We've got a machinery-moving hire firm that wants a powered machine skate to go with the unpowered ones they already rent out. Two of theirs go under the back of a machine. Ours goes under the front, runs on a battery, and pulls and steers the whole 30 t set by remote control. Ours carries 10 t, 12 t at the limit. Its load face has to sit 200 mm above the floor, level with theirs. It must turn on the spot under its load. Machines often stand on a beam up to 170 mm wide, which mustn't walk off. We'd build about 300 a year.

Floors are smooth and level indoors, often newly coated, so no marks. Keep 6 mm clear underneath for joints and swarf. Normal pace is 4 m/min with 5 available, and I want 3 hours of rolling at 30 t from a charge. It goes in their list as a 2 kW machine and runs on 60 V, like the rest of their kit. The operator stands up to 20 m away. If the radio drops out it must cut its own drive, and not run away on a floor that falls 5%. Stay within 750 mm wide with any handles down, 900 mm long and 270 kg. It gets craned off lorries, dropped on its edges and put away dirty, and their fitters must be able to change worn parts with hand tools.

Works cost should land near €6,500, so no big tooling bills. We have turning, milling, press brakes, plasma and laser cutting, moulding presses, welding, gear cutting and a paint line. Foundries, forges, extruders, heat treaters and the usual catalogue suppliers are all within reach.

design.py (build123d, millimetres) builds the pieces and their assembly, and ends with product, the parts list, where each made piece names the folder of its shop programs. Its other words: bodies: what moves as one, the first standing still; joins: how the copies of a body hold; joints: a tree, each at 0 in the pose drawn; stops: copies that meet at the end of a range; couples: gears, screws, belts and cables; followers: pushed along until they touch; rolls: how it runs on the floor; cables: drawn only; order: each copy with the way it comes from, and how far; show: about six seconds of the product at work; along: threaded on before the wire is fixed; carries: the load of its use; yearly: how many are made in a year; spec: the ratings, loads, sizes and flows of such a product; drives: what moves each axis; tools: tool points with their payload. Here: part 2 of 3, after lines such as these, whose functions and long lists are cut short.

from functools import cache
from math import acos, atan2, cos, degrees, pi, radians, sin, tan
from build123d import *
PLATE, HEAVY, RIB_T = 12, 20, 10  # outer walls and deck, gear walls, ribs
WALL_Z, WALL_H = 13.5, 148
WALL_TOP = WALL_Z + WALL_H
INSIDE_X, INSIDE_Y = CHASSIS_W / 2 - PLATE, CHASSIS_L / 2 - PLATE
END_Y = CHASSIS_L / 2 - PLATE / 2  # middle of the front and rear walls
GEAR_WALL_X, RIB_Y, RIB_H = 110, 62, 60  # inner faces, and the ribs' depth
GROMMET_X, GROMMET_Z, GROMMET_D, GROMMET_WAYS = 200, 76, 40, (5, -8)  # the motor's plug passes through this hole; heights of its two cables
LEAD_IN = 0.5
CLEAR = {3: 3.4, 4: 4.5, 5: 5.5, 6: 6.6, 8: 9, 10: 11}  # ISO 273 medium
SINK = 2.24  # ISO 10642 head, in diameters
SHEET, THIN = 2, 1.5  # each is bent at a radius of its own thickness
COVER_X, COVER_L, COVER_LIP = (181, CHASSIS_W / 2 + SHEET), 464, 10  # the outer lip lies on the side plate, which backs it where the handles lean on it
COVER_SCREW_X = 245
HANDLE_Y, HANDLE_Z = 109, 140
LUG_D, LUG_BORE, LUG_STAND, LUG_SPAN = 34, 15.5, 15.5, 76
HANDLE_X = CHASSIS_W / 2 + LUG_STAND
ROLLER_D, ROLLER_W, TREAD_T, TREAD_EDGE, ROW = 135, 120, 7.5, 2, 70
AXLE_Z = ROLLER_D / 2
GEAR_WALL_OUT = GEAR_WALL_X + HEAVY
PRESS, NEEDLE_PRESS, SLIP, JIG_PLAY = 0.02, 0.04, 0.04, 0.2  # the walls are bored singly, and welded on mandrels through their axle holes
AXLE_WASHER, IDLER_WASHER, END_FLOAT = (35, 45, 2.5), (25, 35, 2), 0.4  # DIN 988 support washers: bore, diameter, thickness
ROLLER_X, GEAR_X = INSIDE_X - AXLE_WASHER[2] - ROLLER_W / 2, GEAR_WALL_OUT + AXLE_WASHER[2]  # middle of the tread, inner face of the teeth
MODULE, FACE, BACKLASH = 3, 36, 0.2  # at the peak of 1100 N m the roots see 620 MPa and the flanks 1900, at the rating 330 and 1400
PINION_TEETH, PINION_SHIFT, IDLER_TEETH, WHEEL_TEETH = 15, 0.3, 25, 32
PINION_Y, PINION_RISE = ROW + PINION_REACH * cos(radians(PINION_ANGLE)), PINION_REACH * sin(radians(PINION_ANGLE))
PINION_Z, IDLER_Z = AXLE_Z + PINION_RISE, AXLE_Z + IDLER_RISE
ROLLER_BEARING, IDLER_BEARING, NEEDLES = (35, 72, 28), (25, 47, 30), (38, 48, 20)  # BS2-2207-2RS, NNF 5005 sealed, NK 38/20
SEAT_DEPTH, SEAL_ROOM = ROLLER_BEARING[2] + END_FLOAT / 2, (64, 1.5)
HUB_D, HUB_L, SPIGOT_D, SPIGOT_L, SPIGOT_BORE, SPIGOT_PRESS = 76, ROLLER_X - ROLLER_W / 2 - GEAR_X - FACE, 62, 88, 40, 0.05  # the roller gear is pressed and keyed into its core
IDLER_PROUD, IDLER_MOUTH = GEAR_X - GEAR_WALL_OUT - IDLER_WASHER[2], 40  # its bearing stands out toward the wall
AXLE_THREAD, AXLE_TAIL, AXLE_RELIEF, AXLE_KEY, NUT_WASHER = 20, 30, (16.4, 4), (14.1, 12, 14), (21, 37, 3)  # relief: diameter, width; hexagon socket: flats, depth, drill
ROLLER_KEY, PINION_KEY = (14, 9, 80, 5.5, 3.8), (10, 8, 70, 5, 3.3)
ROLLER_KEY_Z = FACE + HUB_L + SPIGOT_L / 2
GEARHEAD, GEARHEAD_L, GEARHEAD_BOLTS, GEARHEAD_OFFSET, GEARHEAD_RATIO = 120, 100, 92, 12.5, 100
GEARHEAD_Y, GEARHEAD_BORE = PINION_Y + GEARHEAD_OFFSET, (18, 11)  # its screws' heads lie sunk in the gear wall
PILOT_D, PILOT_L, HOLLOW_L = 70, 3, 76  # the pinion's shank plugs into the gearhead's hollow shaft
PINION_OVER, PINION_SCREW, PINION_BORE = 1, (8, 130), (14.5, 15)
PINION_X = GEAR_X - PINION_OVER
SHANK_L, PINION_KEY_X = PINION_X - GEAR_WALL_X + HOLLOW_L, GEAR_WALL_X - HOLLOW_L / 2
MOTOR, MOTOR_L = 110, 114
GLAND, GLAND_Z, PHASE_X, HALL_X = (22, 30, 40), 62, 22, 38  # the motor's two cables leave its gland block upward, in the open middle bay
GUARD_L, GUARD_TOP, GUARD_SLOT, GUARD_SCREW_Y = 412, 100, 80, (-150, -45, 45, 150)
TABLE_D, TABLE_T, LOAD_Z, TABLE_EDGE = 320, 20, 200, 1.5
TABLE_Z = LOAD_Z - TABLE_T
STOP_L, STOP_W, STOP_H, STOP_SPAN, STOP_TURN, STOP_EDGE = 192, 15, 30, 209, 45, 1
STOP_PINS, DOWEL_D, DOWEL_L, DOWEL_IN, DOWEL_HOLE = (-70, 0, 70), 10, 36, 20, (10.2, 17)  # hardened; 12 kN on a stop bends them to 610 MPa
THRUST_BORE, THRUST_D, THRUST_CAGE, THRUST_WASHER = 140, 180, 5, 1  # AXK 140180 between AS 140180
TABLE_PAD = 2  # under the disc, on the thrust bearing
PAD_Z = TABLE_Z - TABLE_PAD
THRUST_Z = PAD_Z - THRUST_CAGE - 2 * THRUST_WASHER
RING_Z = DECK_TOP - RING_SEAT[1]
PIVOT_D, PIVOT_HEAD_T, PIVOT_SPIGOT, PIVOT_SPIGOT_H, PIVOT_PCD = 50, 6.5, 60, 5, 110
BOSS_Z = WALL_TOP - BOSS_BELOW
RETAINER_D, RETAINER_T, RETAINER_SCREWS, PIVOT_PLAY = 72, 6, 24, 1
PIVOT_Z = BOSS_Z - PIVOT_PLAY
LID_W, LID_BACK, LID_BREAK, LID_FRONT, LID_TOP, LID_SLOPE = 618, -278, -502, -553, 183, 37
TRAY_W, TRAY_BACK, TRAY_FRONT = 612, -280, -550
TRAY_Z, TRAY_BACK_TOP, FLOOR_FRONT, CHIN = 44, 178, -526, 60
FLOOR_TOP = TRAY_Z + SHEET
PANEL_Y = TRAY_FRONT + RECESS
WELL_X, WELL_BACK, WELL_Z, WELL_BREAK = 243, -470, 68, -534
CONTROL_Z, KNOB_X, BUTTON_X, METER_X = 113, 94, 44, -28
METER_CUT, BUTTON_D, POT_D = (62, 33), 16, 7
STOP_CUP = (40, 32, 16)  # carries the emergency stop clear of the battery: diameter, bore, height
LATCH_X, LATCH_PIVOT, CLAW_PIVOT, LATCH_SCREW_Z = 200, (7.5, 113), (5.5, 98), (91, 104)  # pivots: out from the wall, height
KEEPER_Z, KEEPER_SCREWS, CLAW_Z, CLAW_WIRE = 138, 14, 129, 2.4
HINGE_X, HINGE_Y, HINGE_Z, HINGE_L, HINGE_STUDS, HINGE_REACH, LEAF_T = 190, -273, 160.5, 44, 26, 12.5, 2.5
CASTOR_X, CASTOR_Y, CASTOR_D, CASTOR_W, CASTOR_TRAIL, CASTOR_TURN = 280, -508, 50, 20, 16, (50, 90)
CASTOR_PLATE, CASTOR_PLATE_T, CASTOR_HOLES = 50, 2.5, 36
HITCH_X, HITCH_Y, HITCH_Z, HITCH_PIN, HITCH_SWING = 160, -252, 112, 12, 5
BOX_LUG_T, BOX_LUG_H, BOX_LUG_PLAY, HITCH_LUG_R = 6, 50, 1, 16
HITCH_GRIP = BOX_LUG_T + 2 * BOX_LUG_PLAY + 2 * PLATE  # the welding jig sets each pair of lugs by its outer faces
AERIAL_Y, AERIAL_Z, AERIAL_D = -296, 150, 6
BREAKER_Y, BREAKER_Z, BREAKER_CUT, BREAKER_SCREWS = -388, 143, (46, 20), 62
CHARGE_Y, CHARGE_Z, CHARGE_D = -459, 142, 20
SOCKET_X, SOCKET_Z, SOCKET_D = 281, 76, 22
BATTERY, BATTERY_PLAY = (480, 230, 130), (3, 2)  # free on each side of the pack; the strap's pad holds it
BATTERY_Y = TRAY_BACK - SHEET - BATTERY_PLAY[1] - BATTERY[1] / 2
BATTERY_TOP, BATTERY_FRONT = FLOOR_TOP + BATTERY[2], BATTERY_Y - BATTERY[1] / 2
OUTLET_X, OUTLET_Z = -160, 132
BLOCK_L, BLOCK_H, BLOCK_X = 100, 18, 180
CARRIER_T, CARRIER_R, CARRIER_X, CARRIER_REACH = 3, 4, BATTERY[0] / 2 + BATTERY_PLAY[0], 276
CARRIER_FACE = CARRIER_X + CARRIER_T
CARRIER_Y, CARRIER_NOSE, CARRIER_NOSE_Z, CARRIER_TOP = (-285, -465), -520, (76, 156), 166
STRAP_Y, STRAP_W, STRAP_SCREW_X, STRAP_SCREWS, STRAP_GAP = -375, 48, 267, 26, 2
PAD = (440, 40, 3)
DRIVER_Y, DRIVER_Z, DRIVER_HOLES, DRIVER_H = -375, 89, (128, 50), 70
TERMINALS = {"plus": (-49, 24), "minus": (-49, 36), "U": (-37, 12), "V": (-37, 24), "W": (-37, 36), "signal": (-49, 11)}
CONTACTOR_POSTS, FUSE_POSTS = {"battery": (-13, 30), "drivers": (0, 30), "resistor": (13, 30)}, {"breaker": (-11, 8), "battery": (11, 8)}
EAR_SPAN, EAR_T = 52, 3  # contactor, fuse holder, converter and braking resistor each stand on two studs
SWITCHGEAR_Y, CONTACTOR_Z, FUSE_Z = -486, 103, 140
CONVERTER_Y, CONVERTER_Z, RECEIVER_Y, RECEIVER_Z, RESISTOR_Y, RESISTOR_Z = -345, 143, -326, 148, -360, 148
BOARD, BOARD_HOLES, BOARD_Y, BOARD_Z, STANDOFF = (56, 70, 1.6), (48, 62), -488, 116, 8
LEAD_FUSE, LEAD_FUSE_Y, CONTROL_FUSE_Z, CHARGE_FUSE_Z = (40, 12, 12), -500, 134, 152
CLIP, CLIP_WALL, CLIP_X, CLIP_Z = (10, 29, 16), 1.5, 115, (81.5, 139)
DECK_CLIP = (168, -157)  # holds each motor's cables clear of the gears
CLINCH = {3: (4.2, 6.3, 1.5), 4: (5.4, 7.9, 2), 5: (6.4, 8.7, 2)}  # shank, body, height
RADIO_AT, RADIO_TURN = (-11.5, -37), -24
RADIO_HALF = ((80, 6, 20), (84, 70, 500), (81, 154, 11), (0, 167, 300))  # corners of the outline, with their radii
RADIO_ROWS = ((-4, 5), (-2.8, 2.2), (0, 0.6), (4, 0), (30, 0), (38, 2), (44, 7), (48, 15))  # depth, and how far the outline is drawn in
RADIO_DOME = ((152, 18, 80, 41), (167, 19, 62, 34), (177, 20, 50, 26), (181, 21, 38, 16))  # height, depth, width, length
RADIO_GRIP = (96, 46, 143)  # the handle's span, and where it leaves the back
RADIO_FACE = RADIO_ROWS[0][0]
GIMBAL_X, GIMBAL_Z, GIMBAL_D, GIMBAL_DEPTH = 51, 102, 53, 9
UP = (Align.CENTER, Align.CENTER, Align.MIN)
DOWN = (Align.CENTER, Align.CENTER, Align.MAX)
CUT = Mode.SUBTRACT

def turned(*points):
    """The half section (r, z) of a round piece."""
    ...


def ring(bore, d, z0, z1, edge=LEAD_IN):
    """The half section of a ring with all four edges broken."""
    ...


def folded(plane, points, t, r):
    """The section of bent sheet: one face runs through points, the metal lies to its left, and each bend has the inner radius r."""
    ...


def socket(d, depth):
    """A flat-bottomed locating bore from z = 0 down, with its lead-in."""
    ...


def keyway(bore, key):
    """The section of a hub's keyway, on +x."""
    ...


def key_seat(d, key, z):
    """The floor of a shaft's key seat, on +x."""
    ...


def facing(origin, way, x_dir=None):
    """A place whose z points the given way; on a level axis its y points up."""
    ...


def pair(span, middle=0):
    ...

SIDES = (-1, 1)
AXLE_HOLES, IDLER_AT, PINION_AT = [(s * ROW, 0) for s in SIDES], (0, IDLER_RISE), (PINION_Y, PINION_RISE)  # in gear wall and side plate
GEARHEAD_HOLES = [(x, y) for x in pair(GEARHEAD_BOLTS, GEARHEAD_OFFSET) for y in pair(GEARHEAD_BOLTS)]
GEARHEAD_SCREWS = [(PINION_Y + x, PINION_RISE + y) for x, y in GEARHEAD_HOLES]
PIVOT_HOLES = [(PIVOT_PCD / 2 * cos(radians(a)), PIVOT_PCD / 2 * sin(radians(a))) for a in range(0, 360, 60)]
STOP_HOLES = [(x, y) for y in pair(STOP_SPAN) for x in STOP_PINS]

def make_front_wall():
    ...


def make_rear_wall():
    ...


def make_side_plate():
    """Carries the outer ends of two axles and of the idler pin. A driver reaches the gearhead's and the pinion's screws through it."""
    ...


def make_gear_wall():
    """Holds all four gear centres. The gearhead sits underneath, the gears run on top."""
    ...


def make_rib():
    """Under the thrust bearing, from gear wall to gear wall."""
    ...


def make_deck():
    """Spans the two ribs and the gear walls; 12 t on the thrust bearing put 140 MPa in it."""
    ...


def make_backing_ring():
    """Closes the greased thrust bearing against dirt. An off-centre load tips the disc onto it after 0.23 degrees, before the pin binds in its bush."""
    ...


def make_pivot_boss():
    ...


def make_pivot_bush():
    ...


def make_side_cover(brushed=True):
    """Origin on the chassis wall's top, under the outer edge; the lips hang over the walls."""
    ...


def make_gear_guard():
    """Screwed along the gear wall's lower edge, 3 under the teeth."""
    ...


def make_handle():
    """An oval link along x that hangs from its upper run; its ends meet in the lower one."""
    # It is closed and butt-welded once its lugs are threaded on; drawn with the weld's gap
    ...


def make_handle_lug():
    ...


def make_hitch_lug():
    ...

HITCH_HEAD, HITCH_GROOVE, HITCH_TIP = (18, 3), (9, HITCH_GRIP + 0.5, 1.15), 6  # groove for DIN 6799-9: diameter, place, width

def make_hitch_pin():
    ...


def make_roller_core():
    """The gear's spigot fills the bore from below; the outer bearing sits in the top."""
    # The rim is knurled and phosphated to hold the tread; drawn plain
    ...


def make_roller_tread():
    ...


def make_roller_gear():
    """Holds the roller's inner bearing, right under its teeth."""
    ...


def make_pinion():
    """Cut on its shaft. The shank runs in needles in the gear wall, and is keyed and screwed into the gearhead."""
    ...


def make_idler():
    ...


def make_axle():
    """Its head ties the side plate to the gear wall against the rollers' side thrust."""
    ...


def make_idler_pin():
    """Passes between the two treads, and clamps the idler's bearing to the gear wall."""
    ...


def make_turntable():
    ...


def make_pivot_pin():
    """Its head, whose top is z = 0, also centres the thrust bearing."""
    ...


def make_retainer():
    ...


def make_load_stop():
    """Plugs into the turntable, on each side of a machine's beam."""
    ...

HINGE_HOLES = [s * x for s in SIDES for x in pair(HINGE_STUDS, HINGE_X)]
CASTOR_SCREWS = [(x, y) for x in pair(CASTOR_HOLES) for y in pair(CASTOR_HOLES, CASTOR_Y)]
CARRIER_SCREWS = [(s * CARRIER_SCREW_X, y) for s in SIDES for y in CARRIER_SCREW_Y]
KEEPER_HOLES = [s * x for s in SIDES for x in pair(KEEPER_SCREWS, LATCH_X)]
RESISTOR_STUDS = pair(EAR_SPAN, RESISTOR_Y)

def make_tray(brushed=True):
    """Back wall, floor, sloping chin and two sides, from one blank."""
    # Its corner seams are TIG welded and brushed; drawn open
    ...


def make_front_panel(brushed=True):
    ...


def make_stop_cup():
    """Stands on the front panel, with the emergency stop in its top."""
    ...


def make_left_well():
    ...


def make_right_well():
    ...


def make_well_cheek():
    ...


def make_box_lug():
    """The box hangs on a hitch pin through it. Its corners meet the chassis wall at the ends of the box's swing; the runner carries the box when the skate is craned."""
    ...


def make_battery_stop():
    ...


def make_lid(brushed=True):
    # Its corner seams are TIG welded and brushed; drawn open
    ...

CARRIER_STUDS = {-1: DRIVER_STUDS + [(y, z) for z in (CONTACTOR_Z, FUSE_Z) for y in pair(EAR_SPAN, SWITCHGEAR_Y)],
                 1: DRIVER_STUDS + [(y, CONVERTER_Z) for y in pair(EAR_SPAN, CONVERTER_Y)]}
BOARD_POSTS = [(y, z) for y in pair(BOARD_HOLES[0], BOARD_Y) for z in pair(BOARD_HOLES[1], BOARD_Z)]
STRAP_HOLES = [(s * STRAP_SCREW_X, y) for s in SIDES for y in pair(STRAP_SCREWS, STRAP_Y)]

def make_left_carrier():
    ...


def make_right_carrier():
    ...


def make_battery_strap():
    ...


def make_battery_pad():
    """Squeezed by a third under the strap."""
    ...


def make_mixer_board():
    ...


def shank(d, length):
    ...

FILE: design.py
def screw(d, length, head, top, key, depth):
    """A screw with the given head section and a hexagon socket; without a key, a cross recess."""
    with BuildPart() as part:
        revolve(turned(*shank(d, length), *head, (0, top)))
        with BuildSketch(Plane.XY.offset(top)):
            if key:
                RegularPolygon(key / 2, 6, major_radius=False)
            else:
                for turn in (0, 90):
                    Rectangle(d, d / 5, rotation=turn)
        extrude(amount=-depth, mode=CUT)
    return part.part


def make_cap_screw(d, length):
    head, key = {8: (13, 6), 10: (16, 8)}[d]
    return screw(d, length, [(d / 2, 0), (head / 2, 0), (head / 2, 0.9 * d), (head / 2 - 0.1 * d, d)], d, key, 0.55 * d)


def make_sunk_screw(d, length):
    return screw(d, length, [(d / 2, d / 2 - SINK * d / 2), (SINK * d / 2, 0)], 0, {3: 2, 6: 4, 8: 5}[d], 0.44 * d)


def make_button_screw(d, length):
    head, high, key = {3: (5.7, 1.65, 2), 5: (9.5, 2.75, 3), 6: (10.5, 3.3, 4)}[d]
    return screw(d, length, [(d / 2, 0), (head / 2, 0), (head / 2, 0.15 * high), (0.45 * head, 0.4 * high), (0.34 * head, 0.75 * high), (0.22 * head, high)], high, key, 0.6 * high)


def make_pan_screw(d, length, head, high):
    return screw(d, length, [(d / 2, 0), (head / 2, 0), (head / 2, 0.45 * high), (0.43 * head, 0.78 * high), (0.3 * head, high)], high, None, 0.6 * high)


def make_nut(d, flats, high):
    with BuildPart() as nut:
        with BuildSketch():
            RegularPolygon(flats / 2, 6, major_radius=False)
            Circle(d / 2, mode=CUT)
        extrude(amount=high)
    return nut.part


def make_lock_nut(d, flats, high, collar=1.8):
    """A hexagon of the given height, with a nylon collar on it."""
    top = high + min(collar, 0.54 * d)
    with BuildPart() as nut:
        add(make_nut(d, flats, high))
        revolve(turned((d / 2, high), (0.47 * flats, high), (0.4 * flats, top), (d / 2, top)))
    return nut.part


def make_nipple():
    with BuildPart() as nipple:
        add(make_nut(2, 7, 3))
        revolve(turned((1, -5.5), (3, -5.5), (3, 0), (2.4, 3), (2.4, 6), (3.25, 7.5), (3.25, 8.5), (2, 10.5), (1, 10.5)))
    return nipple.part


def make_clinch_nut(d):
    neck, body, high = CLINCH[d]
    with BuildPart() as nut:
        revolve(turned((d / 2, -0.9), (neck / 2, -0.9), (neck / 2, 0), (body / 2, 0), (body / 2, high), (d / 2, high)))
    return nut.part


def make_pin(d, length, edge):
    with BuildPart() as pin:
        Cylinder(d / 2, length, align=UP)
        chamfer(pin.edges().filter_by(GeomType.CIRCLE), edge)
    return pin.part


def make_clinch_stud(d, length):
    with BuildPart() as stud:
        Cylinder(d / 2, length, align=UP)
        chamfer(stud.edges().sort_by(Axis.Z)[-1], 0.12 * d)
    return stud.part


def make_ring(bore, d, length, edge=0):
    with BuildPart() as part:
        revolve(ring(bore, d, 0, length, edge))
    return part.part


def make_e_clip():
    with BuildPart() as clip:
        with BuildSketch():
            Circle(18.5 / 2)
            Circle(HITCH_GROOVE[0] / 2, mode=CUT)
            Polygon((0, -3.8), (3, -3.8), (10, -5), (10, 5), (3, 3.8), (0, 3.8), align=None, mode=CUT)
        extrude(amount=1.1)
    return clip.part


def make_key(d, key):
    """As it lies in the seat of a shaft of diameter d along z."""
    with BuildPart() as part:
        extrude(key_seat(d, key, 0), amount=key[1])
    return part.part


def make_bearing_inner(bore, d, width):
    """The inner ring, with its two rows of rollers as one band."""
    land, race = bore + (d - bore) / 4, d - (d - bore) / 4
    with BuildPart() as inner:
        revolve(ring(bore, land, 0, width))
        revolve(ring(land - 3, race, 4, width - 4, 1))
    return inner.part


def make_bearing_outer(bore, d, width):
    """The outer ring with both seals."""
    land, race = bore + (d - bore) / 4, d - (d - bore) / 4
    with BuildPart() as outer:
        revolve(ring(land + 0.1, d, 0, width))
        revolve(ring(land - 3, race + 0.06, 3.97, width - 3.97, 1), mode=CUT)
        for z in (0, width - 1):
            revolve(ring(land - 3, race + 1, z, z + 1, 0), mode=CUT)
    return outer.part


# ================================================================ gearmotor: the gearhead's face is z = 0, its hollow shaft on the z axis
ROTOR_D, ROTOR_SHAFT, INPUT_D, INPUT_L, OUTPUT_D, OUTPUT_IN = 62, 15, 36, 11.5, 55, 87


def make_gearhead():
    with BuildPart() as case:
        with BuildSketch():
            with Locations((GEARHEAD_OFFSET, 0)):
                RectangleRounded(GEARHEAD, GEARHEAD, 10)
        extrude(amount=-GEARHEAD_L)
        Cylinder((PILOT_D - SLIP) / 2, PILOT_L, align=UP)
        chamfer(case.edges().sort_by(Axis.Z)[-1], LEAD_IN)
        with Locations((0, 0, PILOT_L)):
            Hole(OUTPUT_D / 2 + 0.03, PILOT_L + OUTPUT_IN + 0.1)
        revolve(ring(20, 84.2, -55.1, -24.9, 0), mode=CUT)  # round the last wheel
        with Locations((GEARHEAD_OFFSET, 0, -OUTPUT_IN)):
            Cylinder(INPUT_D / 2 + 0.5, GEARHEAD_L, align=DOWN, mode=CUT)
        with Locations(*[(x, y, 0) for x, y in GEARHEAD_HOLES]):
            Hole(10 / 2, 20)
    return case.part


def make_gearhead_shaft():
    with BuildPart() as shaft:
        revolve(ring(PINION_SCREW[0], OUTPUT_D, -OUTPUT_IN, -0.5, 0))
        revolve(ring(20, 84, -55, -25, 0))
        add(socket(NEEDLES[0] + PRESS, HOLLOW_L - 0.5).moved(Pos(0, 0, -0.5)), mode=CUT)
        for turn in (0, 180):
            extrude(keyway(NEEDLES[0], PINION_KEY).rotate(Axis.Z, turn), amount=-HOLLOW_L, mode=CUT)
    return shaft.part


def make_gearhead_input():
    """The first pinion, on the motor's shaft."""
    with BuildPart() as first:
        Cylinder(INPUT_D / 2, INPUT_L, align=UP)
        Hole(ROTOR_SHAFT / 2)
    return first.part


def make_motor():
    """Finned case and stator, hanging below its flange; a gland block on one side takes the leads."""
    with BuildPart() as case:
        with BuildSketch():
            RectangleRounded(GEARHEAD, GEARHEAD, 10)
        extrude(amount=-10)
        with BuildSketch():
            RectangleRounded(MOTOR, MOTOR, 16)
        extrude(amount=-MOTOR_L)
        with BuildSketch(Plane.XY.offset(-64)):
            with PolarLocations(MOTOR / 2, 4):
                with GridLocations(0, 10, 1, 7):
                    Rectangle(10, 5)
        extrude(amount=-42, mode=CUT)
        with Locations((-MOTOR / 2, GLAND_Z - PINION_Z, GEARHEAD_L - GEAR_WALL_X - (PHASE_X + HALL_X) / 2)):
            Box(*GLAND, align=(Align.MAX, Align.MAX, Align.CENTER))
        Hole(ROTOR_SHAFT / 2 + 0.03, MOTOR_L - 6)
        revolve(ring(10, ROTOR_D + 1, -94.1, -17.9, 0), mode=CUT)
    return case.part


def make_rotor():
    with BuildPart() as rotor:
        with Locations((0, 0, 7 - MOTOR_L)):
            Cylinder(ROTOR_SHAFT / 2, MOTOR_L - 7 + 1 + INPUT_L, align=UP)
        revolve(ring(10, ROTOR_D, -94, -18, 0))
    return rotor.part


def make_grommet():
    with BuildPart() as grommet:
        Cylinder(GROMMET_D / 2, PLATE, align=UP)
        with Locations((0, 0, -2), (0, 0, PLATE)):
            Cylinder(GROMMET_D / 2 + 2, 2, align=UP)
        for y, d in zip(GROMMET_WAYS, (10, 5)):
            with Locations((0, y, 0)):
                Hole(d / 2)
    return grommet.part


# ================================================================ castor, about its swivel axis, on the floor; the wheel trails toward -y
def make_castor_plate():
    under = WELL_Z - CASTOR_PLATE_T
    with BuildPart() as plate:
        with BuildSketch(Plane.XY.offset(under)):
            RectangleRounded(CASTOR_PLATE, CASTOR_PLATE, 5)
            with GridLocations(CASTOR_HOLES, CASTOR_HOLES, 2, 2):
                Circle(CLEAR[6] / 2, mode=CUT)
        extrude(amount=CASTOR_PLATE_T)
        revolve(turned((0, under), (15, under), (15, 59), (5, 59), (5, 53.4), (10, 53.4), (10, 51.5), (0, 51.5)))
    return plate.part


def make_castor_fork():
    axle, inside = (-CASTOR_TRAIL, CASTOR_D / 2), CASTOR_W + 2
    with BuildPart() as fork:
        with BuildSketch(Plane.YZ):
            Polygon((15, 56), (-19, 56), (axle[0] - 7, axle[1]), (axle[0] + 4, axle[1] - 5.5), (15, 46), align=None)
            with Locations(axle):
                Circle(7)
        extrude(amount=inside / 2 + 2, both=True)
        with Locations((0, 0, 53.5)):
            Box(inside, 80, 60, align=DOWN, mode=CUT)
            Cylinder(17, 5.45, align=UP)
            Hole(5.03)
        with Locations(facing((0, *axle), (1, 0, 0))):
            Cylinder(3, inside + 4)
            with Locations((0, 0, -inside / 2 - 2.5), (0, 0, inside / 2 + 2.5)):
                Cylinder(5, 1.5)
    return fork.part


def make_castor_hub():
    with BuildPart() as hub:
        revolve(ring(6.06, 32, -CASTOR_W / 2 + 1, CASTOR_W / 2 - 1, 0))
        revolve(ring(6.06, 12, -CASTOR_W / 2 - 0.8, CASTOR_W / 2 + 0.8, 0))
    return hub.part


def make_castor_tyre():
    with BuildPart() as tyre:
        Cylinder(CASTOR_D / 2, CASTOR_W)
        fillet(tyre.edges().filter_by(GeomType.CIRCLE), 4)
        Hole(16)
    return tyre.part


# ================================================================ toggle latch and hinge: x along the wall, y up from the floor, z out of the wall
def make_latch_base():
    with BuildPart() as base:
        with Locations((0, 101, 0)):
            Box(20, 32, 4, align=UP)
        with Locations(*[(x, LATCH_PIVOT[1], 0) for x in pair(18)]):
            Box(2, 8, LATCH_PIVOT[0], align=UP)
        with Locations(facing((0, LATCH_PIVOT[1], LATCH_PIVOT[0]), (1, 0, 0), (0, 1, 0))):
            Cylinder(3, 20)
            Cylinder(1.5, 24)
        with Locations(*[(0, z, 0) for z in LATCH_SCREW_Z]):
            Hole(3 / 2)
    return base.part


def make_latch_lever():
    side = Plane((0, 0, 0), (0, 1, 0), (1, 0, 0))
    with BuildPart() as lever:
        with BuildSketch(side):
            Polygon((82, 12.5), (82, 6), (93, 2), (113, 3), (113, 12.5), align=None)
            with Locations(LATCH_PIVOT[::-1]):
                Circle(5)
        extrude(amount=12, both=True)
        with Locations((0, 100, 11)):
            Box(20.4, 60, 12, align=DOWN, mode=CUT)
        with Locations((0, 114, 0)):
            Box(20.4, 12, 15, align=UP, mode=CUT)
        extrude(folded(side, [(68, 17), (80, 11), (86, 11)], THIN, THIN), amount=14.5, both=True)
        with BuildSketch(side):
            with Locations(LATCH_PIVOT[::-1]):
                Circle(1.53)
            with Locations(CLAW_PIVOT[::-1]):
                Circle(CLAW_WIRE / 2 + 0.03)
        extrude(amount=12, both=True, mode=CUT)
    return lever.part


def make_latch_claw():
    """A wire loop with a spring on each leg. Its pull passes inside the lever's pivot, which keeps the lever shut."""
    (out, low), top = CLAW_PIVOT, 6.5
    with BuildPart() as claw:
        with BuildLine() as path:
            right = [(10.3, low, out), (14.6, low, out), (14.6, CLAW_Z, top)]
            FilletPolyline(*right, *[(-x, y, z) for x, y, z in right[::-1]], radius=2)
        with BuildSketch(Plane(right[0], z_dir=(1, 0, 0))):
            Circle(CLAW_WIRE / 2)
        sweep(path=path.wire())
        with Locations(*[facing((x, 110, 5.9), (0, 1, 0)) for x in pair(29.2)]):
            Cylinder(2.3, 16)
    return claw.part


def make_latch_keeper():
    """Its screws are countersunk, so that the claw slides up over them and off the hook."""
    floor = CLAW_Z - CLAW_WIRE / 2 - SHEET
    with BuildPart() as keeper:
        extrude(folded(Plane((0, 0, 0), (0, 1, 0), (1, 0, 0)), [(CLAW_Z + 1.5, 7.5), (floor, 7.5), (floor, 0), (143, 0)], SHEET, 0.5), amount=12, both=True)
        with Locations(*[(x, KEEPER_Z, SHEET) for x in pair(KEEPER_SCREWS)]):
            CounterSinkHole(CLEAR[3] / 2, SINK * 3 / 2, counter_sink_angle=90)
    return keeper.part


def hinge_leaf(way, wall, knuckles):
    """About the hinge line, which is x; the leaf runs up or down the wall that lies so far behind it."""
    with BuildPart() as leaf:
        with Locations((0, way * 11.5, -wall)):
            Box(HINGE_L, 14, LEAF_T, align=UP)
        for x, length in knuckles:
            with BuildSketch(Plane((x, 0, 0), (0, 1, 0), (1, 0, 0))):
                Circle(4)
                Polygon((0, 0), (0, -3), (way * 4.5, -wall), (way * 6, -wall), (way * 6, LEAF_T - wall), align=None)
            extrude(amount=length / 2, both=True)
        with Locations(facing((0, 0, 0), (1, 0, 0), (0, 1, 0))):
            Cylinder(2 + 0.02 * (way > 0), HINGE_L, mode=CUT if way > 0 else Mode.ADD)
        with Locations(*[(x, way * HINGE_REACH, 0) for x in pair(HINGE_STUDS)]):
            Hole(CLEAR[4] / 2)
    return leaf.part


def make_hinge_fixed():
    return hinge_leaf(-1, HINGE_Y - TRAY_BACK, [(x, 11) for x in pair(HINGE_L - 11)])


def make_hinge_moving():
    return hinge_leaf(1, HINGE_Y - LID_BACK, [(0, HINGE_L - 22.2)])


# ================================================================ panel parts: the panel's outer face is z = 0
def make_meter():
    w, h = METER_CUT
    with BuildPart() as meter:
        with BuildSketch():
            RectangleRounded(w + 4, h + 5, 3)
        extrude(amount=2.5)
        Box(w - 0.2, h - 0.2, 14, align=DOWN)
        for s in SIDES:  # sprung barbs
            with BuildSketch(Plane.XZ):
                Polygon((s * (w / 2 - 1), -SHEET), (s * (w / 2 + 0.5), -SHEET), (s * (w / 2 - 0.1), -8), (s * (w / 2 - 1), -8), align=None)
            extrude(amount=5, both=True)
            with Locations((s * (w / 2 - 2), 0, 0)):
                Box(1.6, h, 14, align=DOWN, mode=CUT)
        with Locations((-1, 0, 2.5)):
            Box(36, 21, 1.5, align=DOWN, mode=CUT)
        with Locations(*[(25, y, 2.5) for y in pair(14)]):
            Cylinder(3, 0.8, align=UP)
    return meter.part


def make_window(w, h, t):
    with BuildPart() as glass:
        Box(w, h, t, align=UP)
    return glass.part


BUTTON_L, BUTTON_TAGS = 28, (8, 4)  # the emergency stop: depth of its body; span and length of its two tags


def make_button():
    r = BUTTON_D / 2
    with BuildPart() as button:
        revolve(turned((0, -BUTTON_L), (r, -BUTTON_L), (r, 0), (25, 0), (25, 1.5), (12, 1.5), (12, 10), (0, 10)))
        with Locations(*[(x, 0, -BUTTON_L) for x in pair(BUTTON_TAGS[0])]):
            Box(0.8, 2.8, BUTTON_TAGS[1], align=DOWN)
    return button.part


def make_stop_head():
    with BuildPart() as head:
        revolve(turned((0, 10), (12, 10), (20, 14), (20, 21), (16, 25), (0, 26)))
    return head.part


def make_potentiometer():
    with BuildPart() as pot:
        revolve(turned((0, -11), (8.5, -11), (8.5, -SHEET), (POT_D / 2, -SHEET), (POT_D / 2, 3.5), (3, 3.5), (3, 9), (0, 9)))
    return pot.part


def make_knob():
    with BuildPart() as knob:
        revolve(turned((6.5, 0.7), (10.5, 0.7), (10, 10), (9, 11), (8, 11), (8, 10), (0, 10), (0, 9), (3, 9), (3, 4), (6.5, 4)))
        with PolarLocations(10.8, 18):
            with Locations((0, 0, 2.5)):
                Cylinder(1, 9, align=UP, mode=CUT)
    return knob.part


def make_knob_cap():
    with BuildPart() as cap:
        Cylinder(8, 1.6, align=UP)
        chamfer(cap.edges().sort_by(Axis.Z)[-1], 0.5)
    return cap.part


def make_aerial_elbow():
    with BuildPart() as elbow:
        revolve(turned((0, -9), (AERIAL_D / 2, -9), (AERIAL_D / 2, 0), (5, 0), (5, 2), (3.5, 2), (3.5, 7.5), (0, 7.5)))
        with Locations(facing((0, 0, 7.5), (1, 0, 0))):
            Sphere(3.6)
            Cylinder(3.2, 22, align=UP)
    return elbow.part


def make_aerial():
    with BuildPart() as aerial:
        Cylinder(5, 26, align=UP)
        fillet(aerial.edges().sort_by(Axis.Z)[-1], 2)
    return aerial.part


def make_breaker():
    with BuildPart() as breaker:
        with Locations((0, 0, -SHEET)):
            Box(78, 26, 46, align=DOWN)
            Box(BREAKER_CUT[0] - 0.6, BREAKER_CUT[1] - 0.6, SHEET + 6, align=UP)
        with Locations(*[(x, 0, -SHEET) for x in pair(BREAKER_SCREWS)]):
            Hole(3 / 2, 7)
        with Locations((12, 0, 6)):
            Box(12, 14, 4, align=DOWN, mode=CUT)
        with Locations(facing((12, 0, 3.5), (0, 1, 0))):
            Cylinder(1.5, 18, mode=CUT)
    return breaker.part


def make_breaker_lever():
    with BuildPart() as lever:
        with BuildSketch(Plane.XZ):
            Polygon((6, 2), (18, 2), (18, 6), (22, 11), (18, 13), (6, 6), align=None)
        extrude(amount=7, both=True)
        with Locations(facing((12, 0, 3.5), (0, 1, 0))):
            Cylinder(1.5, 18)
    return lever.part


def make_charge_socket():
    with BuildPart() as socket:
        revolve(turned((0, -15), (CHARGE_D / 2, -15), (CHARGE_D / 2, 0), (12, 0), (12, 2), (0, 2)))
    return socket.part


def make_charge_cap():
    with BuildPart() as cap:
        revolve(turned((12, 0), (14, 0), (14, 4.5), (13, 5.5), (0, 5.5), (0, 2), (12, 2)))
    return cap.part


def make_motor_socket():
    r = SOCKET_D / 2
    with BuildPart() as socket:
        revolve(turned((0, -14), (r, -14), (r, 0), (14, 0), (14, 2), (r, 2), (r, 10), (8, 10), (8, 2), (0, 2)))
        with Locations((0, 7.6, 2)):
            Box(2, 2, 8, align=UP)  # key
    return socket.part


PLUG_OUT, PLUG_REACH = 24, 24


def make_motor_plug():
    """A right-angle plug with a coupling ring; the cables enter along x."""
    with BuildPart() as plug:
        revolve(turned((SOCKET_D / 2, 3), (14, 3), (14, 13), (11, 13), (11, PLUG_OUT + 8), (9, PLUG_OUT + 10), (0, PLUG_OUT + 10), (0, 10), (SOCKET_D / 2, 10)))
        with Locations(facing((0, 0, PLUG_OUT - 1), (1, 0, 0))):
            Cylinder(9.5, PLUG_REACH, align=UP)
    return plug.part


# ================================================================ electrics: each stands on z = 0
def make_battery():
    with BuildPart() as battery:
        Box(*BATTERY, align=UP)
        fillet(battery.edges().filter_by(Axis.X), 10)
        with Locations(*[(s * 140, s * 65, BATTERY[2]) for s in SIDES]):  # webbing handles, lying flat; it hangs level between them
            Box(160, 25, 3, align=UP)
            Box(120, 25, 1.5, align=UP, mode=CUT)
        with Locations((OUTLET_X, -BATTERY[1] / 2, OUTLET_Z - FLOOR_TOP)):
            Box(24, 19, 28, align=(Align.CENTER, Align.MAX, Align.CENTER))
            with Locations((-12, -11, 0)):
                Box(20, 10, 22, mode=CUT)
    return battery.part


def make_battery_plug():
    with BuildPart() as plug:
        Box(22 + PRESS, 10 + PRESS, 10, align=DOWN)
        Box(26, 14, 20, align=UP)
    return plug.part


def make_driver():
    with BuildPart() as driver:
        with BuildSketch():
            RectangleRounded(DRIVER_HOLES[0] + 12, DRIVER_H, 3)
            with GridLocations(*DRIVER_HOLES, 2, 2):
                Circle(CLEAR[4] / 2, mode=CUT)
        extrude(amount=EAR_T)
        Box(112, DRIVER_H, 32, align=UP)
        with Locations((14, 0, 32)), GridLocations(8, 0, 10, 1):
            Box(2.5, DRIVER_H, 12, align=UP)  # fins
        with Locations((-43, 0, 32)):
            Box(26, DRIVER_H, 12, align=UP)  # terminal block
        for name, (x, z) in TERMINALS.items():
            with Locations(facing((x, DRIVER_H / 2, z), (0, 1, 0))):
                if name == "signal":
                    Box(12, 12, 3, align=UP)  # keyed sockets for the Hall and control plugs
                else:
                    Cylinder(4, 3, align=UP)
    return driver.part


def eared(width, body, posts=()):
    """A unit with two mounting ears along x; its terminal posts stand on its +y side, in their insulating boots."""
    with BuildPart() as unit:
        with BuildSketch():
            RectangleRounded(EAR_SPAN + 11, width, 3)
            with GridLocations(EAR_SPAN, 0, 2, 1):
                Circle(CLEAR[4] / 2, mode=CUT)
        extrude(amount=EAR_T)
        with BuildSketch():
            RectangleRounded(*body[:2], 2)
        extrude(amount=body[2])
        for x, z in posts:
            with Locations(facing((x, body[1] / 2, z), (0, 1, 0))):
                Cylinder(5, POST_H, align=UP)
    return unit.part


CONTACTOR, FUSE_HOLDER, POST_H = (42, 44, 38), (38, 20, 16), 12


def make_contactor():
    return eared(20, CONTACTOR, CONTACTOR_POSTS.values())


def make_fuse_holder():
    return eared(16, FUSE_HOLDER, FUSE_POSTS.values())


def make_resistor():
    return eared(14, (40, 16, 16))


def make_lead_fuse():
    with BuildPart() as holder:
        Box(*LEAD_FUSE, align=UP)
        fillet(holder.edges().filter_by(Axis.X).group_by(Axis.Z)[-1], 3)
    return holder.part


def make_cable_clip():
    with BuildPart() as clip:
        Box(*CLIP, align=UP)
        with Locations((0, 0, CLIP_WALL)):
            Box(CLIP[0], CLIP[1] - 2 * CLIP_WALL, CLIP[2] - 2 * CLIP_WALL, align=UP, mode=CUT)
    return clip.part


def make_converter():
    return eared(16, (38, 24, 20))


def make_receiver():
    with BuildPart() as receiver:
        Box(36, 22, 12, align=UP)
        fillet(receiver.edges().filter_by(Axis.Z), 2)
    return receiver.part


# ================================================================ transmitter: it stands on z = 0 and faces -y
ON_FACE = Plane.XZ.offset(-RADIO_FACE)
BADGE = Plane((0, 4.5, 172), (1, 0, 0), (0, -2, 1))
SHOULDERS = [facing((s * 77, 14, 151.5), (s * sin(radians(35)), 0, cos(radians(35))), (0, 1, 0)) for s in SIDES]


def make_radio_case():
    wide, middle = max(x for x, z, r in RADIO_HALF), (RADIO_HALF[0][1] + RADIO_HALF[-1][1]) / 2
    corners = [*RADIO_HALF, *[(-x, z, r) for x, z, r in RADIO_HALF[-2::-1]]]
    with BuildPart() as case:
        for y, inset in RADIO_ROWS:
            points = [(x * (1 - inset / wide), middle + (z - middle) * (1 - 0.7 * inset / wide)) for x, z, r in corners]
            with BuildSketch(Plane.XZ.offset(-y)) as outline:
                Polygon(*points, align=None)
                for point, (x, z, r) in zip(points, corners):
                    fillet(outline.vertices().sort_by_distance((*point, 0))[0], r)
        loft(ruled=True)
        for z, y, w, d in RADIO_DOME:
            with BuildSketch(Plane.XY.offset(z)):
                with Locations((0, y)):
                    RectangleRounded(w, d, d / 4)
        loft(ruled=True)
        with BuildSketch():  # feet
            with Locations(*[(x, 21) for x in pair(118)]):
                RectangleRounded(11, 42, 3)
        extrude(amount=14)
        with BuildSketch(ON_FACE):
            with Locations(*[(s * GIMBAL_X, GIMBAL_Z) for s in SIDES]):
                Circle(GIMBAL_D / 2)
        extrude(amount=-GIMBAL_DEPTH - 2, mode=CUT)
        with BuildSketch(ON_FACE):  # seams round the power key, and grip ribs
            with Locations(*[(s * 15, 73) for s in SIDES]):
                Rectangle(0.8, 28)
            with Locations((0, 59)):
                Rectangle(100, 0.8)
            with Locations(*[(s * 65, z) for s in SIDES for z in range(28, 60, 6)]):
                SlotOverall(16, 1.4)
        extrude(amount=-0.6, mode=CUT)
        with BuildSketch(ON_FACE):  # trim rockers, under and beside the gimbals
            with Locations(*[(s * 38, 65) for s in SIDES]):
                SlotOverall(14, 4)
            with Locations(*[(s * 20, 77) for s in SIDES]):
                SlotOverall(14, 4, rotation=90)
        extrude(amount=1)
        with BuildSketch(BADGE):  # the badge's recess on the dome, with its two screw heads
            SlotOverall(40, 9)
            with GridLocations(31, 0, 2, 1):
                Circle(1.8, mode=CUT)
        extrude(amount=-1.5, mode=CUT)
        with Locations(*SHOULDERS):  # seats of the shoulder switches
            Cylinder(6, 8, align=DOWN)
            Cylinder(6.5, 12, align=UP, mode=CUT)
        with Locations(*[facing((x, RADIO_GRIP[1], RADIO_GRIP[2]), (0, 1, 0)) for x in pair(RADIO_GRIP[0])]):  # and of the handle
            Cylinder(4, 14, align=DOWN)
            Cylinder(4.5, 12, align=UP, mode=CUT)
    return case.part


def make_gimbal():
    with BuildPart() as gimbal:
        revolve(turned((0, -GIMBAL_DEPTH - 2), (GIMBAL_D / 2, -GIMBAL_DEPTH - 2), (GIMBAL_D / 2, 1), (GIMBAL_D / 2 - 3, 1), (19, -GIMBAL_DEPTH + 3), (0, -GIMBAL_DEPTH + 3)))
        with Locations(facing((0, 0, -GIMBAL_DEPTH), (1, 0, 0))):
            Cylinder(10, 34, arc_size=180, align=(Align.CENTER, Align.MIN, Align.CENTER))
        with Locations((0, 0, 1)):
            Box(26, 9, 4, align=DOWN, mode=CUT)
    return gimbal.part


def make_stick():
    with BuildPart() as stick:
        revolve(turned((0, -3), (1.8, -3), (1.8, 10), (3.5, 12), (4, 21), (3, 22), (0, 22)))
    return stick.part


def make_toggle():
    with BuildPart() as toggle:
        revolve(turned((0, 0), (5, 0), (5, 2), (3, 2), (3, 5), (1.2, 5), (2, 15), (1.2, 16), (0, 16)))
    return toggle.part


def make_fascia(*corners):
    with BuildPart() as fascia:
        with BuildSketch() as outline:
            Polygon(*corners, align=None)
            fillet(outline.vertices(), 2)
        extrude(amount=1, dir=(0, 0, 1))
    return fascia.part


def make_radio_handle():
    left = [(-RADIO_GRIP[0] / 2, y, z) for y, z in ((0, 0), (8, 0), (8, 28))]
    with BuildPart() as handle:
        with BuildLine() as path:
            FilletPolyline(*left, *[(-x, y, z) for x, y, z in left[::-1]], radius=7)
        with BuildSketch(Plane(left[0], z_dir=(0, 1, 0))):
            Circle(2)
        sweep(path=path.wire())
    return handle.part


# ================================================================ where the copies go
AXLES = [(s, row) for s in SIDES for row in SIDES]  # left front, left rear, right front, right rear
SIDE = {-1: "left", 1: "right"}
CORNER = [f"{SIDE[s]} {'front' if row < 0 else 'rear'}" for s, row in AXLES]
ON_TABLE = Pos(0, 0, TABLE_Z) * Rot(0, 0, STOP_TURN)
RADIO = Pos(*RADIO_AT, LOAD_Z) * Rot(0, 0, RADIO_TURN)
ON_PAD = ON_TABLE * Pos(0, 0, -TABLE_PAD)
OVER = Rot(180, 0, 0)


def across(s, x, y=0, z=AXLE_Z, way=1):
    """On side s, with z pointing outward, or with way = -1 toward the middle."""
    return facing((s * x, y, z), (s * way, 0, 0))


def on_front(x, z, y=PANEL_Y):
    return facing((x, y, z), (0, -1, 0))


def on_back(x, z, y=TRAY_BACK):
    return facing((x, y, z), (0, 1, 0))


def on_radio(x, z, out=0):
    return RADIO * on_front(x, z, RADIO_FACE - out)


def inside(place):
    """On the far face of the sheet, pointing into the box."""
    return place * Pos(0, 0, -SHEET) * OVER


def meshing(turn, count, at, other_count, other_at):
    """How far the other gear is turned, so that its gaps meet this one's teeth."""
    line = degrees(atan2(other_at[1] - at[1], other_at[0] - at[0]))
    return line + 180 + (180 - (turn - line) * count) / other_count


def on_pinion(s, x):
    return across(s, x, s * PINION_Y, PINION_Z)


PINION_TURN = meshing(0, WHEEL_TEETH, AXLE_HOLES[1], PINION_TEETH, PINION_AT)
IDLER_TURN = meshing(0, WHEEL_TEETH, AXLE_HOLES[1], IDLER_TEETH, IDLER_AT)
ROLLER_TURN = {1: 0, -1: meshing(IDLER_TURN, IDLER_TEETH, IDLER_AT, WHEEL_TEETH, AXLE_HOLES[0])}  # beside the pinion, and beyond the idler
ROLLERS = [across(s, 0, row * ROW) * Rot(0, 0, ROLLER_TURN[s * row]) for s, row in AXLES]
BEARINGS = [across(s, x, row * ROW) for x in (GEAR_X + END_FLOAT / 2, ROLLER_X + ROLLER_W / 2 - SEAT_DEPTH) for s, row in AXLES]
SPINDLES = [across(s, GEAR_WALL_X, row * ROW) for s, row in AXLES] + [across(s, GEAR_WALL_X, z=IDLER_Z) for s in SIDES]

MOTORS = [across(s, GEAR_WALL_X - GEARHEAD_L, s * GEARHEAD_Y, PINION_Z) for s in SIDES]
CLIPS = [inside(on_front(s * CLIP_X, z)) for s in SIDES for z in CLIP_Z] + [Pos(s * DECK_CLIP[0], DECK_CLIP[1], WALL_TOP) * OVER for s in SIDES]
CASTORS = [Pos(s * CASTOR_X, CASTOR_Y, 0) * Rot(0, 0, turn) for s, turn in zip(SIDES, CASTOR_TURN)]
CASTOR_AXLES = [place * facing((0, -CASTOR_TRAIL, CASTOR_D / 2), (1, 0, 0)) for place in CASTORS]
CASTOR_BOLTS = [(s * CASTOR_X + x, y) for s in SIDES for x, y in CASTOR_SCREWS]
LATCHES = [on_front(s * LATCH_X, 0, TRAY_FRONT) for s in SIDES]
HINGES = [on_back(s * HINGE_X, HINGE_Z, HINGE_Y) for s in SIDES]
LEAVES = ((TRAY_BACK, SHEET, HINGE_Z - HINGE_REACH), (LID_BACK, THIN, HINGE_Z + HINGE_REACH))
KNOBS = [on_front(s * KNOB_X, CONTROL_Z) for s in SIDES]
SOCKETS = [on_back(s * SOCKET_X, SOCKET_Z) for s in SIDES]
BUTTON, METER = on_front(BUTTON_X, CONTROL_Z, PANEL_Y - STOP_CUP[2]), on_front(METER_X, CONTROL_Z)
AERIAL, BREAKER, CHARGE = (across(-1, TRAY_W / 2, y, z) for y, z in ((AERIAL_Y, AERIAL_Z), (BREAKER_Y, BREAKER_Z), (CHARGE_Y, CHARGE_Z)))
PLUG_X, PLUG_Y = OUTLET_X - 12, BATTERY_FRONT - 11
BOARD_FACE = CARRIER_X + STANDOFF + BOARD[2]
# Plugs on the mixer board, from its middle: 12 V, receiver, left and right knob, left and right driver, contactor coil; the first two are JST XH, the others JST PH
BOARD_PLUGS = {"J1": (22, 18), "J2": (-22, 21), "J3": (-22, -1.5), "J4": (-22, -11), "J5": (-22, 9.5), "J6": (22, 0), "J7": (-22, -20)}

if __name__ == "__main__":
    side_plate, gear_wall, rib = make_side_plate(), make_gear_wall(), make_rib()
    cover, guard, handle, handle_lug, hitch_lug, hitch_pin = make_side_cover(), make_gear_guard(), make_handle(), make_handle_lug(), make_hitch_lug(), make_hitch_pin()
    core, tread, axle, idler_pin = make_roller_core(), make_roller_tread(), make_axle(), make_idler_pin()
    roller_gear, pinion, idler, load_stop = make_roller_gear(), make_pinion(), make_idler(), make_load_stop()
    cheek, box_lug, battery_stop = make_well_cheek(), make_box_lug(), make_battery_stop()
    inner_ring, outer_ring, idler_inner, idler_outer = [make(*sizes) for sizes in (ROLLER_BEARING, IDLER_BEARING) for make in (make_bearing_inner, make_bearing_outer)]
    needles, axle_shim = make_ring(NEEDLES[0] + SLIP, *NEEDLES[1:], 0.3), make_ring(*AXLE_WASHER)
    axle_washer, idler_washer, nut_washer, axle_nut = make_ring(*AXLE_WASHER), make_ring(*IDLER_WASHER), make_ring(*NUT_WASHER), make_lock_nut(AXLE_THREAD, 30, 18, 6)
    roller_key, pinion_key = make_key(SPIGOT_D, ROLLER_KEY), make_key(NEEDLES[0], PINION_KEY)
    gearhead, gearhead_shaft, gearhead_input, motor, rotor, grommet = make_gearhead(), make_gearhead_shaft(), make_gearhead_input(), make_motor(), make_rotor(), make_grommet()
    thrust_washer, dowel, e_clip = make_ring(THRUST_BORE, THRUST_D, THRUST_WASHER), make_pin(DOWEL_D, DOWEL_L, 0.8), make_e_clip()
    castor_plate, castor_fork, castor_hub, castor_tyre = make_castor_plate(), make_castor_fork(), make_castor_hub(), make_castor_tyre()
    latch_base, latch_lever, latch_claw, keeper = make_latch_base(), make_latch_lever(), make_latch_claw(), make_latch_keeper()
    hinge_fixed, hinge_moving, pot, knob, knob_cap = make_hinge_fixed(), make_hinge_moving(), make_potentiometer(), make_knob(), make_knob_cap()
    motor_socket, motor_plug, driver, cable_clip = make_motor_socket(), make_motor_plug(), make_driver(), make_cable_clip()
    gimbal, stick, toggle, key, dial = make_gimbal(), make_stick(), make_toggle(), make_pin(9, 1.5, 0.4), make_pin(11, 10, 1)
    switch_plate = make_fascia((-22, -8), (14, -9), (22, 9), (-21, 6))
    pinion_screw, cap10 = make_cap_screw(*PINION_SCREW), make_cap_screw(10, 25)
    keeper_screw, sunk6, sunk8 = make_sunk_screw(3, 8), make_sunk_screw(6, 16), make_sunk_screw(8, 20)
    button5, button6, pan3 = make_button_screw(5, 8), make_button_screw(6, 12), make_pan_screw(3, 6, 5.6, 2.4)
    nut3, nut4, nut6, pot_nut, socket_nut = make_lock_nut(3, 5.5, 2.4), make_lock_nut(4, 7, 3.2), make_lock_nut(6, 10, 5.2), make_nut(POT_D, 10, 2), make_nut(SOCKET_D, 27, 4)
    clinch5, hinge_stud, carrier_stud, standoff = make_clinch_nut(5), make_clinch_stud(4, 10), make_clinch_stud(4, 12), make_ring(3, CLINCH[3][0], STANDOFF)
    assembly = Compound(children=[
        Pos(0, 0, WALL_TOP) * make_deck(),  # Deck-1
        on_front(0, AXLE_Z, -INSIDE_Y) * make_front_wall(),  # Front wall-1
        on_back(0, AXLE_Z, INSIDE_Y) * make_rear_wall(),  # Rear wall-1
        *[facing((0, row * RIB_Y, AXLE_Z), (0, row, 0)) * rib for row in SIDES],  # Rib
        *[across(s, GEAR_WALL_X) * gear_wall for s in SIDES],  # Gear wall
        Pos(0, 0, BOSS_Z) * make_pivot_boss(),  # Pivot boss-1
        Pos(0, 0, BOSS_Z) * make_pivot_bush(),  # Pivot bush-1
        *[across(1, x - PLATE / 2, HITCH_Y, HITCH_Z) * hitch_lug for s in SIDES for x in pair(HITCH_GRIP - PLATE, s * HITCH_X)],  # Hitch lug
        *[across(s, HITCH_X - HITCH_GRIP / 2, HITCH_Y, HITCH_Z) * hitch_pin for s in SIDES],  # Hitch pin
        *[across(s, HITCH_X - HITCH_GRIP / 2 + HITCH_GROOVE[1] + 0.02, HITCH_Y, HITCH_Z) * Rot(0, 0, -90) * e_clip for s in SIDES],  # E-clip
        *[across(s, INSIDE_X) * side_plate for s in SIDES],  # Side plate
        *[across(s, HANDLE_X, row * HANDLE_Y, HANDLE_Z) * handle for s, row in AXLES],  # Handle
        *[facing((s * HANDLE_X, y + s * PLATE / 2, HANDLE_Z), (0, -s, 0)) * handle_lug for s, row in AXLES for y in pair(LUG_SPAN, row * HANDLE_Y)],  # Handle lug
        *[Pos(s * COVER_X[1], 0, WALL_TOP) * Rot(0, 0, 90 - s * 90) * cover for s in SIDES],  # Side cover
        *[Pos(s * COVER_SCREW_X, row * END_Y, WALL_TOP + SHEET) * button6 for s, row in AXLES],  # Cover screw
        *[Pos(s * GEAR_WALL_X, 0, WALL_Z) * Rot(0, 0, 90 - s * 90) * guard for s in SIDES],  # Gear guard
        *[Pos(s * (GEAR_WALL_X + HEAVY / 2), y, WALL_Z - SHEET) * OVER * button6 for s in SIDES for y in GUARD_SCREW_Y],  # Guard screw
        *[on_front(s * GROMMET_X, GROMMET_Z, -INSIDE_Y) * grommet for s in SIDES],  # Grommet
        *[place * Pos(0, 0, ROLLER_X) * core for place in ROLLERS],  # Roller core
        *[place * Pos(0, 0, ROLLER_X) * tread for place in ROLLERS],  # Roller tread
        *[place * Pos(0, 0, GEAR_X) * roller_gear for place in ROLLERS],  # Roller gear
        *[place * Pos(0, 0, GEAR_X + ROLLER_KEY_Z) * roller_key for place in ROLLERS],  # Roller key
        *[place * inner_ring for place in BEARINGS],  # Bearing inner ring
        *[place * outer_ring for place in BEARINGS],  # Bearing outer ring
        *[across(s, GEAR_WALL_OUT, row * ROW) * axle_washer for s, row in AXLES],  # Axle washer
        *[across(s, INSIDE_X - AXLE_WASHER[2], row * ROW) * axle_shim for s, row in AXLES],  # Axle shim
        *[place * axle for place in SPINDLES[:4]],  # Axle
        *[place * idler_pin for place in SPINDLES[4:]],  # Idler pin
        *[place * OVER * nut_washer for place in SPINDLES],  # Nut washer
        *[place * OVER * Pos(0, 0, NUT_WASHER[2]) * axle_nut for place in SPINDLES],  # Axle nut
        *[across(s, GEAR_WALL_OUT, z=IDLER_Z) * idler_washer for s in SIDES],  # Idler washer
        *[across(s, GEAR_X - IDLER_PROUD, z=IDLER_Z) * idler_inner for s in SIDES],  # Idler inner ring
        *[across(s, GEAR_X - IDLER_PROUD, z=IDLER_Z) * idler_outer for s in SIDES],  # Idler outer ring
        *[across(s, GEAR_X, z=IDLER_Z) * Rot(0, 0, IDLER_TURN) * idler for s in SIDES],  # Idler
        *[on_pinion(s, PINION_X) * Rot(0, 0, PINION_TURN) * pinion for s in SIDES],  # Pinion
        *[on_pinion(s, PINION_KEY_X) * Rot(0, 0, PINION_TURN + turn) * pinion_key for s in SIDES for turn in (0, 180)],  # Pinion key
        *[on_pinion(s, GEAR_X + FACE - PINION_BORE[1]) * pinion_screw for s in SIDES],  # Pinion screw
        *[on_pinion(s, GEAR_WALL_X) * needles for s in SIDES],  # Needle bearing
        *[on_pinion(s, GEAR_WALL_X) * gearhead for s in SIDES],  # Gearhead
        *[on_pinion(s, GEAR_WALL_X) * Rot(0, 0, PINION_TURN) * gearhead_shaft for s in SIDES],  # Gearhead shaft
        *[place * Pos(0, 0, 1) * gearhead_input for place in MOTORS],  # Gearhead input
        *[place * motor for place in MOTORS],  # Motor
        *[place * rotor for place in MOTORS],  # Rotor
        *[across(s, GEAR_WALL_OUT - GEARHEAD_BORE[1]) * Pos(x, y, 0) * cap10 for s in SIDES for x, y in GEARHEAD_SCREWS],  # Gearhead screw
        Pos(0, 0, RING_Z) * make_backing_ring(),  # Backing ring-1
        *[Pos(0, 0, z) * thrust_washer for z in (THRUST_Z, PAD_Z - THRUST_WASHER)],  # Thrust washer
        Pos(0, 0, THRUST_Z + THRUST_WASHER) * make_ring(THRUST_BORE, THRUST_D, THRUST_CAGE, 0.5),  # Thrust needles-1
        ON_TABLE * make_turntable(),  # Turntable-1
        ON_PAD * make_pivot_pin(),  # Pivot pin-1
        ON_PAD * Pos(0, 0, PIVOT_SPIGOT_H) * make_nipple(),  # Grease nipple-1
        *[ON_PAD * Pos(x, y, -PIVOT_HEAD_T) * OVER * sunk6 for x, y in PIVOT_HOLES],  # Pivot screw
        ON_TABLE * Pos(0, 0, PIVOT_Z - TABLE_Z) * OVER * make_retainer(),  # Retainer-1
        *[ON_TABLE * Pos(x, 0, PIVOT_Z - TABLE_Z - RETAINER_T) * OVER * sunk8 for x in pair(RETAINER_SCREWS)],  # Retainer screw
        *[ON_TABLE * Pos(0, y, TABLE_T) * load_stop for y in pair(STOP_SPAN)],  # Load stop
        *[ON_TABLE * Pos(x, y, TABLE_T + DOWEL_IN - DOWEL_L) * dowel for x, y in STOP_HOLES],  # Dowel
        Pos() * make_tray(),  # Tray-1
        Pos() * make_front_panel(),  # Front panel-1
        Pos() * make_left_well(),  # Left well-1
        Pos() * make_right_well(),  # Right well-1
        *[across(1, s * (WELL_X + SHEET / 2) - SHEET / 2, z=0) * cheek for s in SIDES],  # Well cheek
        *[across(1, s * HITCH_X - BOX_LUG_T / 2, HITCH_Y, HITCH_Z) * box_lug for s in SIDES],  # Box lug
        *[on_front(s * BLOCK_X, FLOOR_TOP + BLOCK_H / 2, BATTERY_FRONT - BATTERY_PLAY[1]) * battery_stop for s in SIDES],  # Battery stop
        *[Pos(s * CASTOR_X, CASTOR_Y, 0) * castor_plate for s in SIDES],  # Castor plate
        *[place * castor_fork for place in CASTORS],  # Castor fork
        *[place * castor_hub for place in CASTOR_AXLES],  # Castor hub
        *[place * castor_tyre for place in CASTOR_AXLES],  # Castor tyre
        *[Pos(x, y, WELL_Z + SHEET) * button6 for x, y in CASTOR_BOLTS],  # Castor screw
        *[Pos(x, y, WELL_Z - CASTOR_PLATE_T) * OVER * Rot(0, 0, 30) * nut6 for x, y in CASTOR_BOLTS],  # Castor nut
        Pos() * make_lid(),  # Lid-1
        *[place * hinge_fixed for place in HINGES],  # Hinge base
        *[place * hinge_moving for place in HINGES],  # Hinge leaf
        *[on_back(x, z, y - t) * hinge_stud for y, t, z in LEAVES for x in HINGE_HOLES],  # Hinge stud
        *[on_back(x, z, y + LEAF_T) * nut4 for y, t, z in LEAVES for x in HINGE_HOLES],  # Hinge nut
        *[place * latch_base for place in LATCHES],  # Latch base
        *[place * latch_lever for place in LATCHES],  # Latch lever
        *[place * latch_claw for place in LATCHES],  # Latch claw
        *[inside(place * Pos(0, z, 0)) * pan3 for place in LATCHES for z in LATCH_SCREW_Z],  # Latch screw
        *[on_front(s * LATCH_X, 0, LID_FRONT) * keeper for s in SIDES],  # Keeper
        *[on_front(x, KEEPER_Z, LID_FRONT - SHEET) * keeper_screw for x in KEEPER_HOLES],  # Keeper screw
        *[on_back(x, KEEPER_Z, LID_FRONT + THIN) * nut3 for x in KEEPER_HOLES],  # Keeper nut
        METER * make_meter(),  # Charge meter-1
        METER * Pos(-1, 0, 1) * make_window(36, 21, 1),  # Meter window-1
        on_front(BUTTON_X, CONTROL_Z) * make_stop_cup(),  # Stop cup-1
        BUTTON * make_button(),  # Emergency stop-1
        BUTTON * make_stop_head(),  # Stop head-1
        inside(BUTTON) * make_nut(BUTTON_D, 19, 3),  # Button nut-1
        *[place * pot for place in KNOBS],  # Potentiometer
        *[place * pot_nut for place in KNOBS],  # Potentiometer nut
        *[place * knob for place in KNOBS],  # Knob
        *[place * Pos(0, 0, 10) * knob_cap for place in KNOBS],  # Knob cap
        AERIAL * make_aerial_elbow(),  # Aerial elbow-1
        AERIAL * facing((22, 0, 7.5), (1, 0, 0)) * make_aerial(),  # Aerial-1
        inside(AERIAL) * make_nut(AERIAL_D, 8, 2),  # Aerial nut-1
        BREAKER * make_breaker(),  # Breaker-1
        BREAKER * make_breaker_lever(),  # Breaker lever-1
        *[BREAKER * Pos(x, 0, 0) * pan3 for x in pair(BREAKER_SCREWS)],  # Breaker screw
        CHARGE * make_charge_socket(),  # Charge socket-1
        CHARGE * make_charge_cap(),  # Charge cap-1
        inside(CHARGE) * make_nut(CHARGE_D, 23, 3),  # Charge nut-1
        *[place * motor_socket for place in SOCKETS],  # Motor socket
        *[inside(place) * socket_nut for place in SOCKETS],  # Socket nut
        *[place * Rot(0, 0, 90 - s * 90) * motor_plug for s, place in zip(SIDES, SOCKETS)],  # Motor plug
        Pos() * make_left_carrier(),  # Left carrier-1
        Pos() * make_right_carrier(),  # Right carrier-1
        *[Pos(x, y, TRAY_Z) * OVER * clinch5 for x, y in CARRIER_SCREWS],  # Floor nut
        *[Pos(x, y, FLOOR_TOP + CARRIER_T) * button5 for x, y in CARRIER_SCREWS],  # Carrier screw
        *[across(s, CARRIER_X, y, z) * carrier_stud for s in SIDES for y, z in CARRIER_STUDS[s]],  # Carrier stud
        *[across(s, CARRIER_FACE + EAR_T, y, z) * nut4 for s in SIDES for y, z in CARRIER_STUDS[s]],  # Carrier nut
        *[across(s, CARRIER_FACE, DRIVER_Y, DRIVER_Z) * driver for s in SIDES],  # Motor driver
        across(-1, CARRIER_FACE, SWITCHGEAR_Y, CONTACTOR_Z) * make_contactor(),  # Contactor-1
        across(-1, CARRIER_FACE, SWITCHGEAR_Y, FUSE_Z) * make_fuse_holder(),  # Fuse-1
        across(-1, TRAY_W / 2 - SHEET, LEAD_FUSE_Y, CONTROL_FUSE_Z, -1) * make_lead_fuse(),  # Control fuse-1
        across(-1, TRAY_W / 2 - SHEET, LEAD_FUSE_Y, CHARGE_FUSE_Z, -1) * make_lead_fuse(),  # Charge fuse-1
        *[place * cable_clip for place in CLIPS],  # Cable clip
        across(-1, TRAY_W / 2 - SHEET, RECEIVER_Y, RECEIVER_Z, -1) * make_receiver(),  # Receiver-1
        across(1, TRAY_W / 2 - SHEET, RESISTOR_Y, RESISTOR_Z, -1) * make_resistor(),  # Braking resistor-1
        *[across(1, TRAY_W / 2, y, RESISTOR_Z, -1) * carrier_stud for y in RESISTOR_STUDS],  # Resistor stud
        *[across(1, TRAY_W / 2 - SHEET - EAR_T, y, RESISTOR_Z, -1) * nut4 for y in RESISTOR_STUDS],  # Resistor nut
        across(1, CARRIER_FACE, CONVERTER_Y, CONVERTER_Z) * make_converter(),  # Converter-1
        *[across(1, CARRIER_X, y, z) * standoff for y, z in BOARD_POSTS],  # Standoff
        across(1, CARRIER_X + STANDOFF, BOARD_Y, BOARD_Z) * make_mixer_board(),  # Mixer board-1
        *[across(1, BOARD_FACE, y, z) * pan3 for y, z in BOARD_POSTS],  # Board screw
        Pos(0, BATTERY_Y, FLOOR_TOP) * make_battery(),  # Battery-1
        facing((PLUG_X, PLUG_Y, OUTLET_Z), (-1, 0, 0), (0, 0, 1)) * make_battery_plug(),  # Battery plug-1
        Pos(0, STRAP_Y, 0) * make_battery_strap(),  # Battery strap-1
        Pos(0, STRAP_Y, BATTERY_TOP + STRAP_GAP - PAD[2]) * make_battery_pad(),  # Battery pad-1
        *[Pos(x, y, CARRIER_TOP - CARRIER_T) * OVER * clinch5 for x, y in STRAP_HOLES],  # Strap nut
        *[Pos(x, y, CARRIER_TOP + SHEET) * button5 for x, y in STRAP_HOLES],  # Strap screw
        RADIO * make_radio_case(),  # Transmitter-1
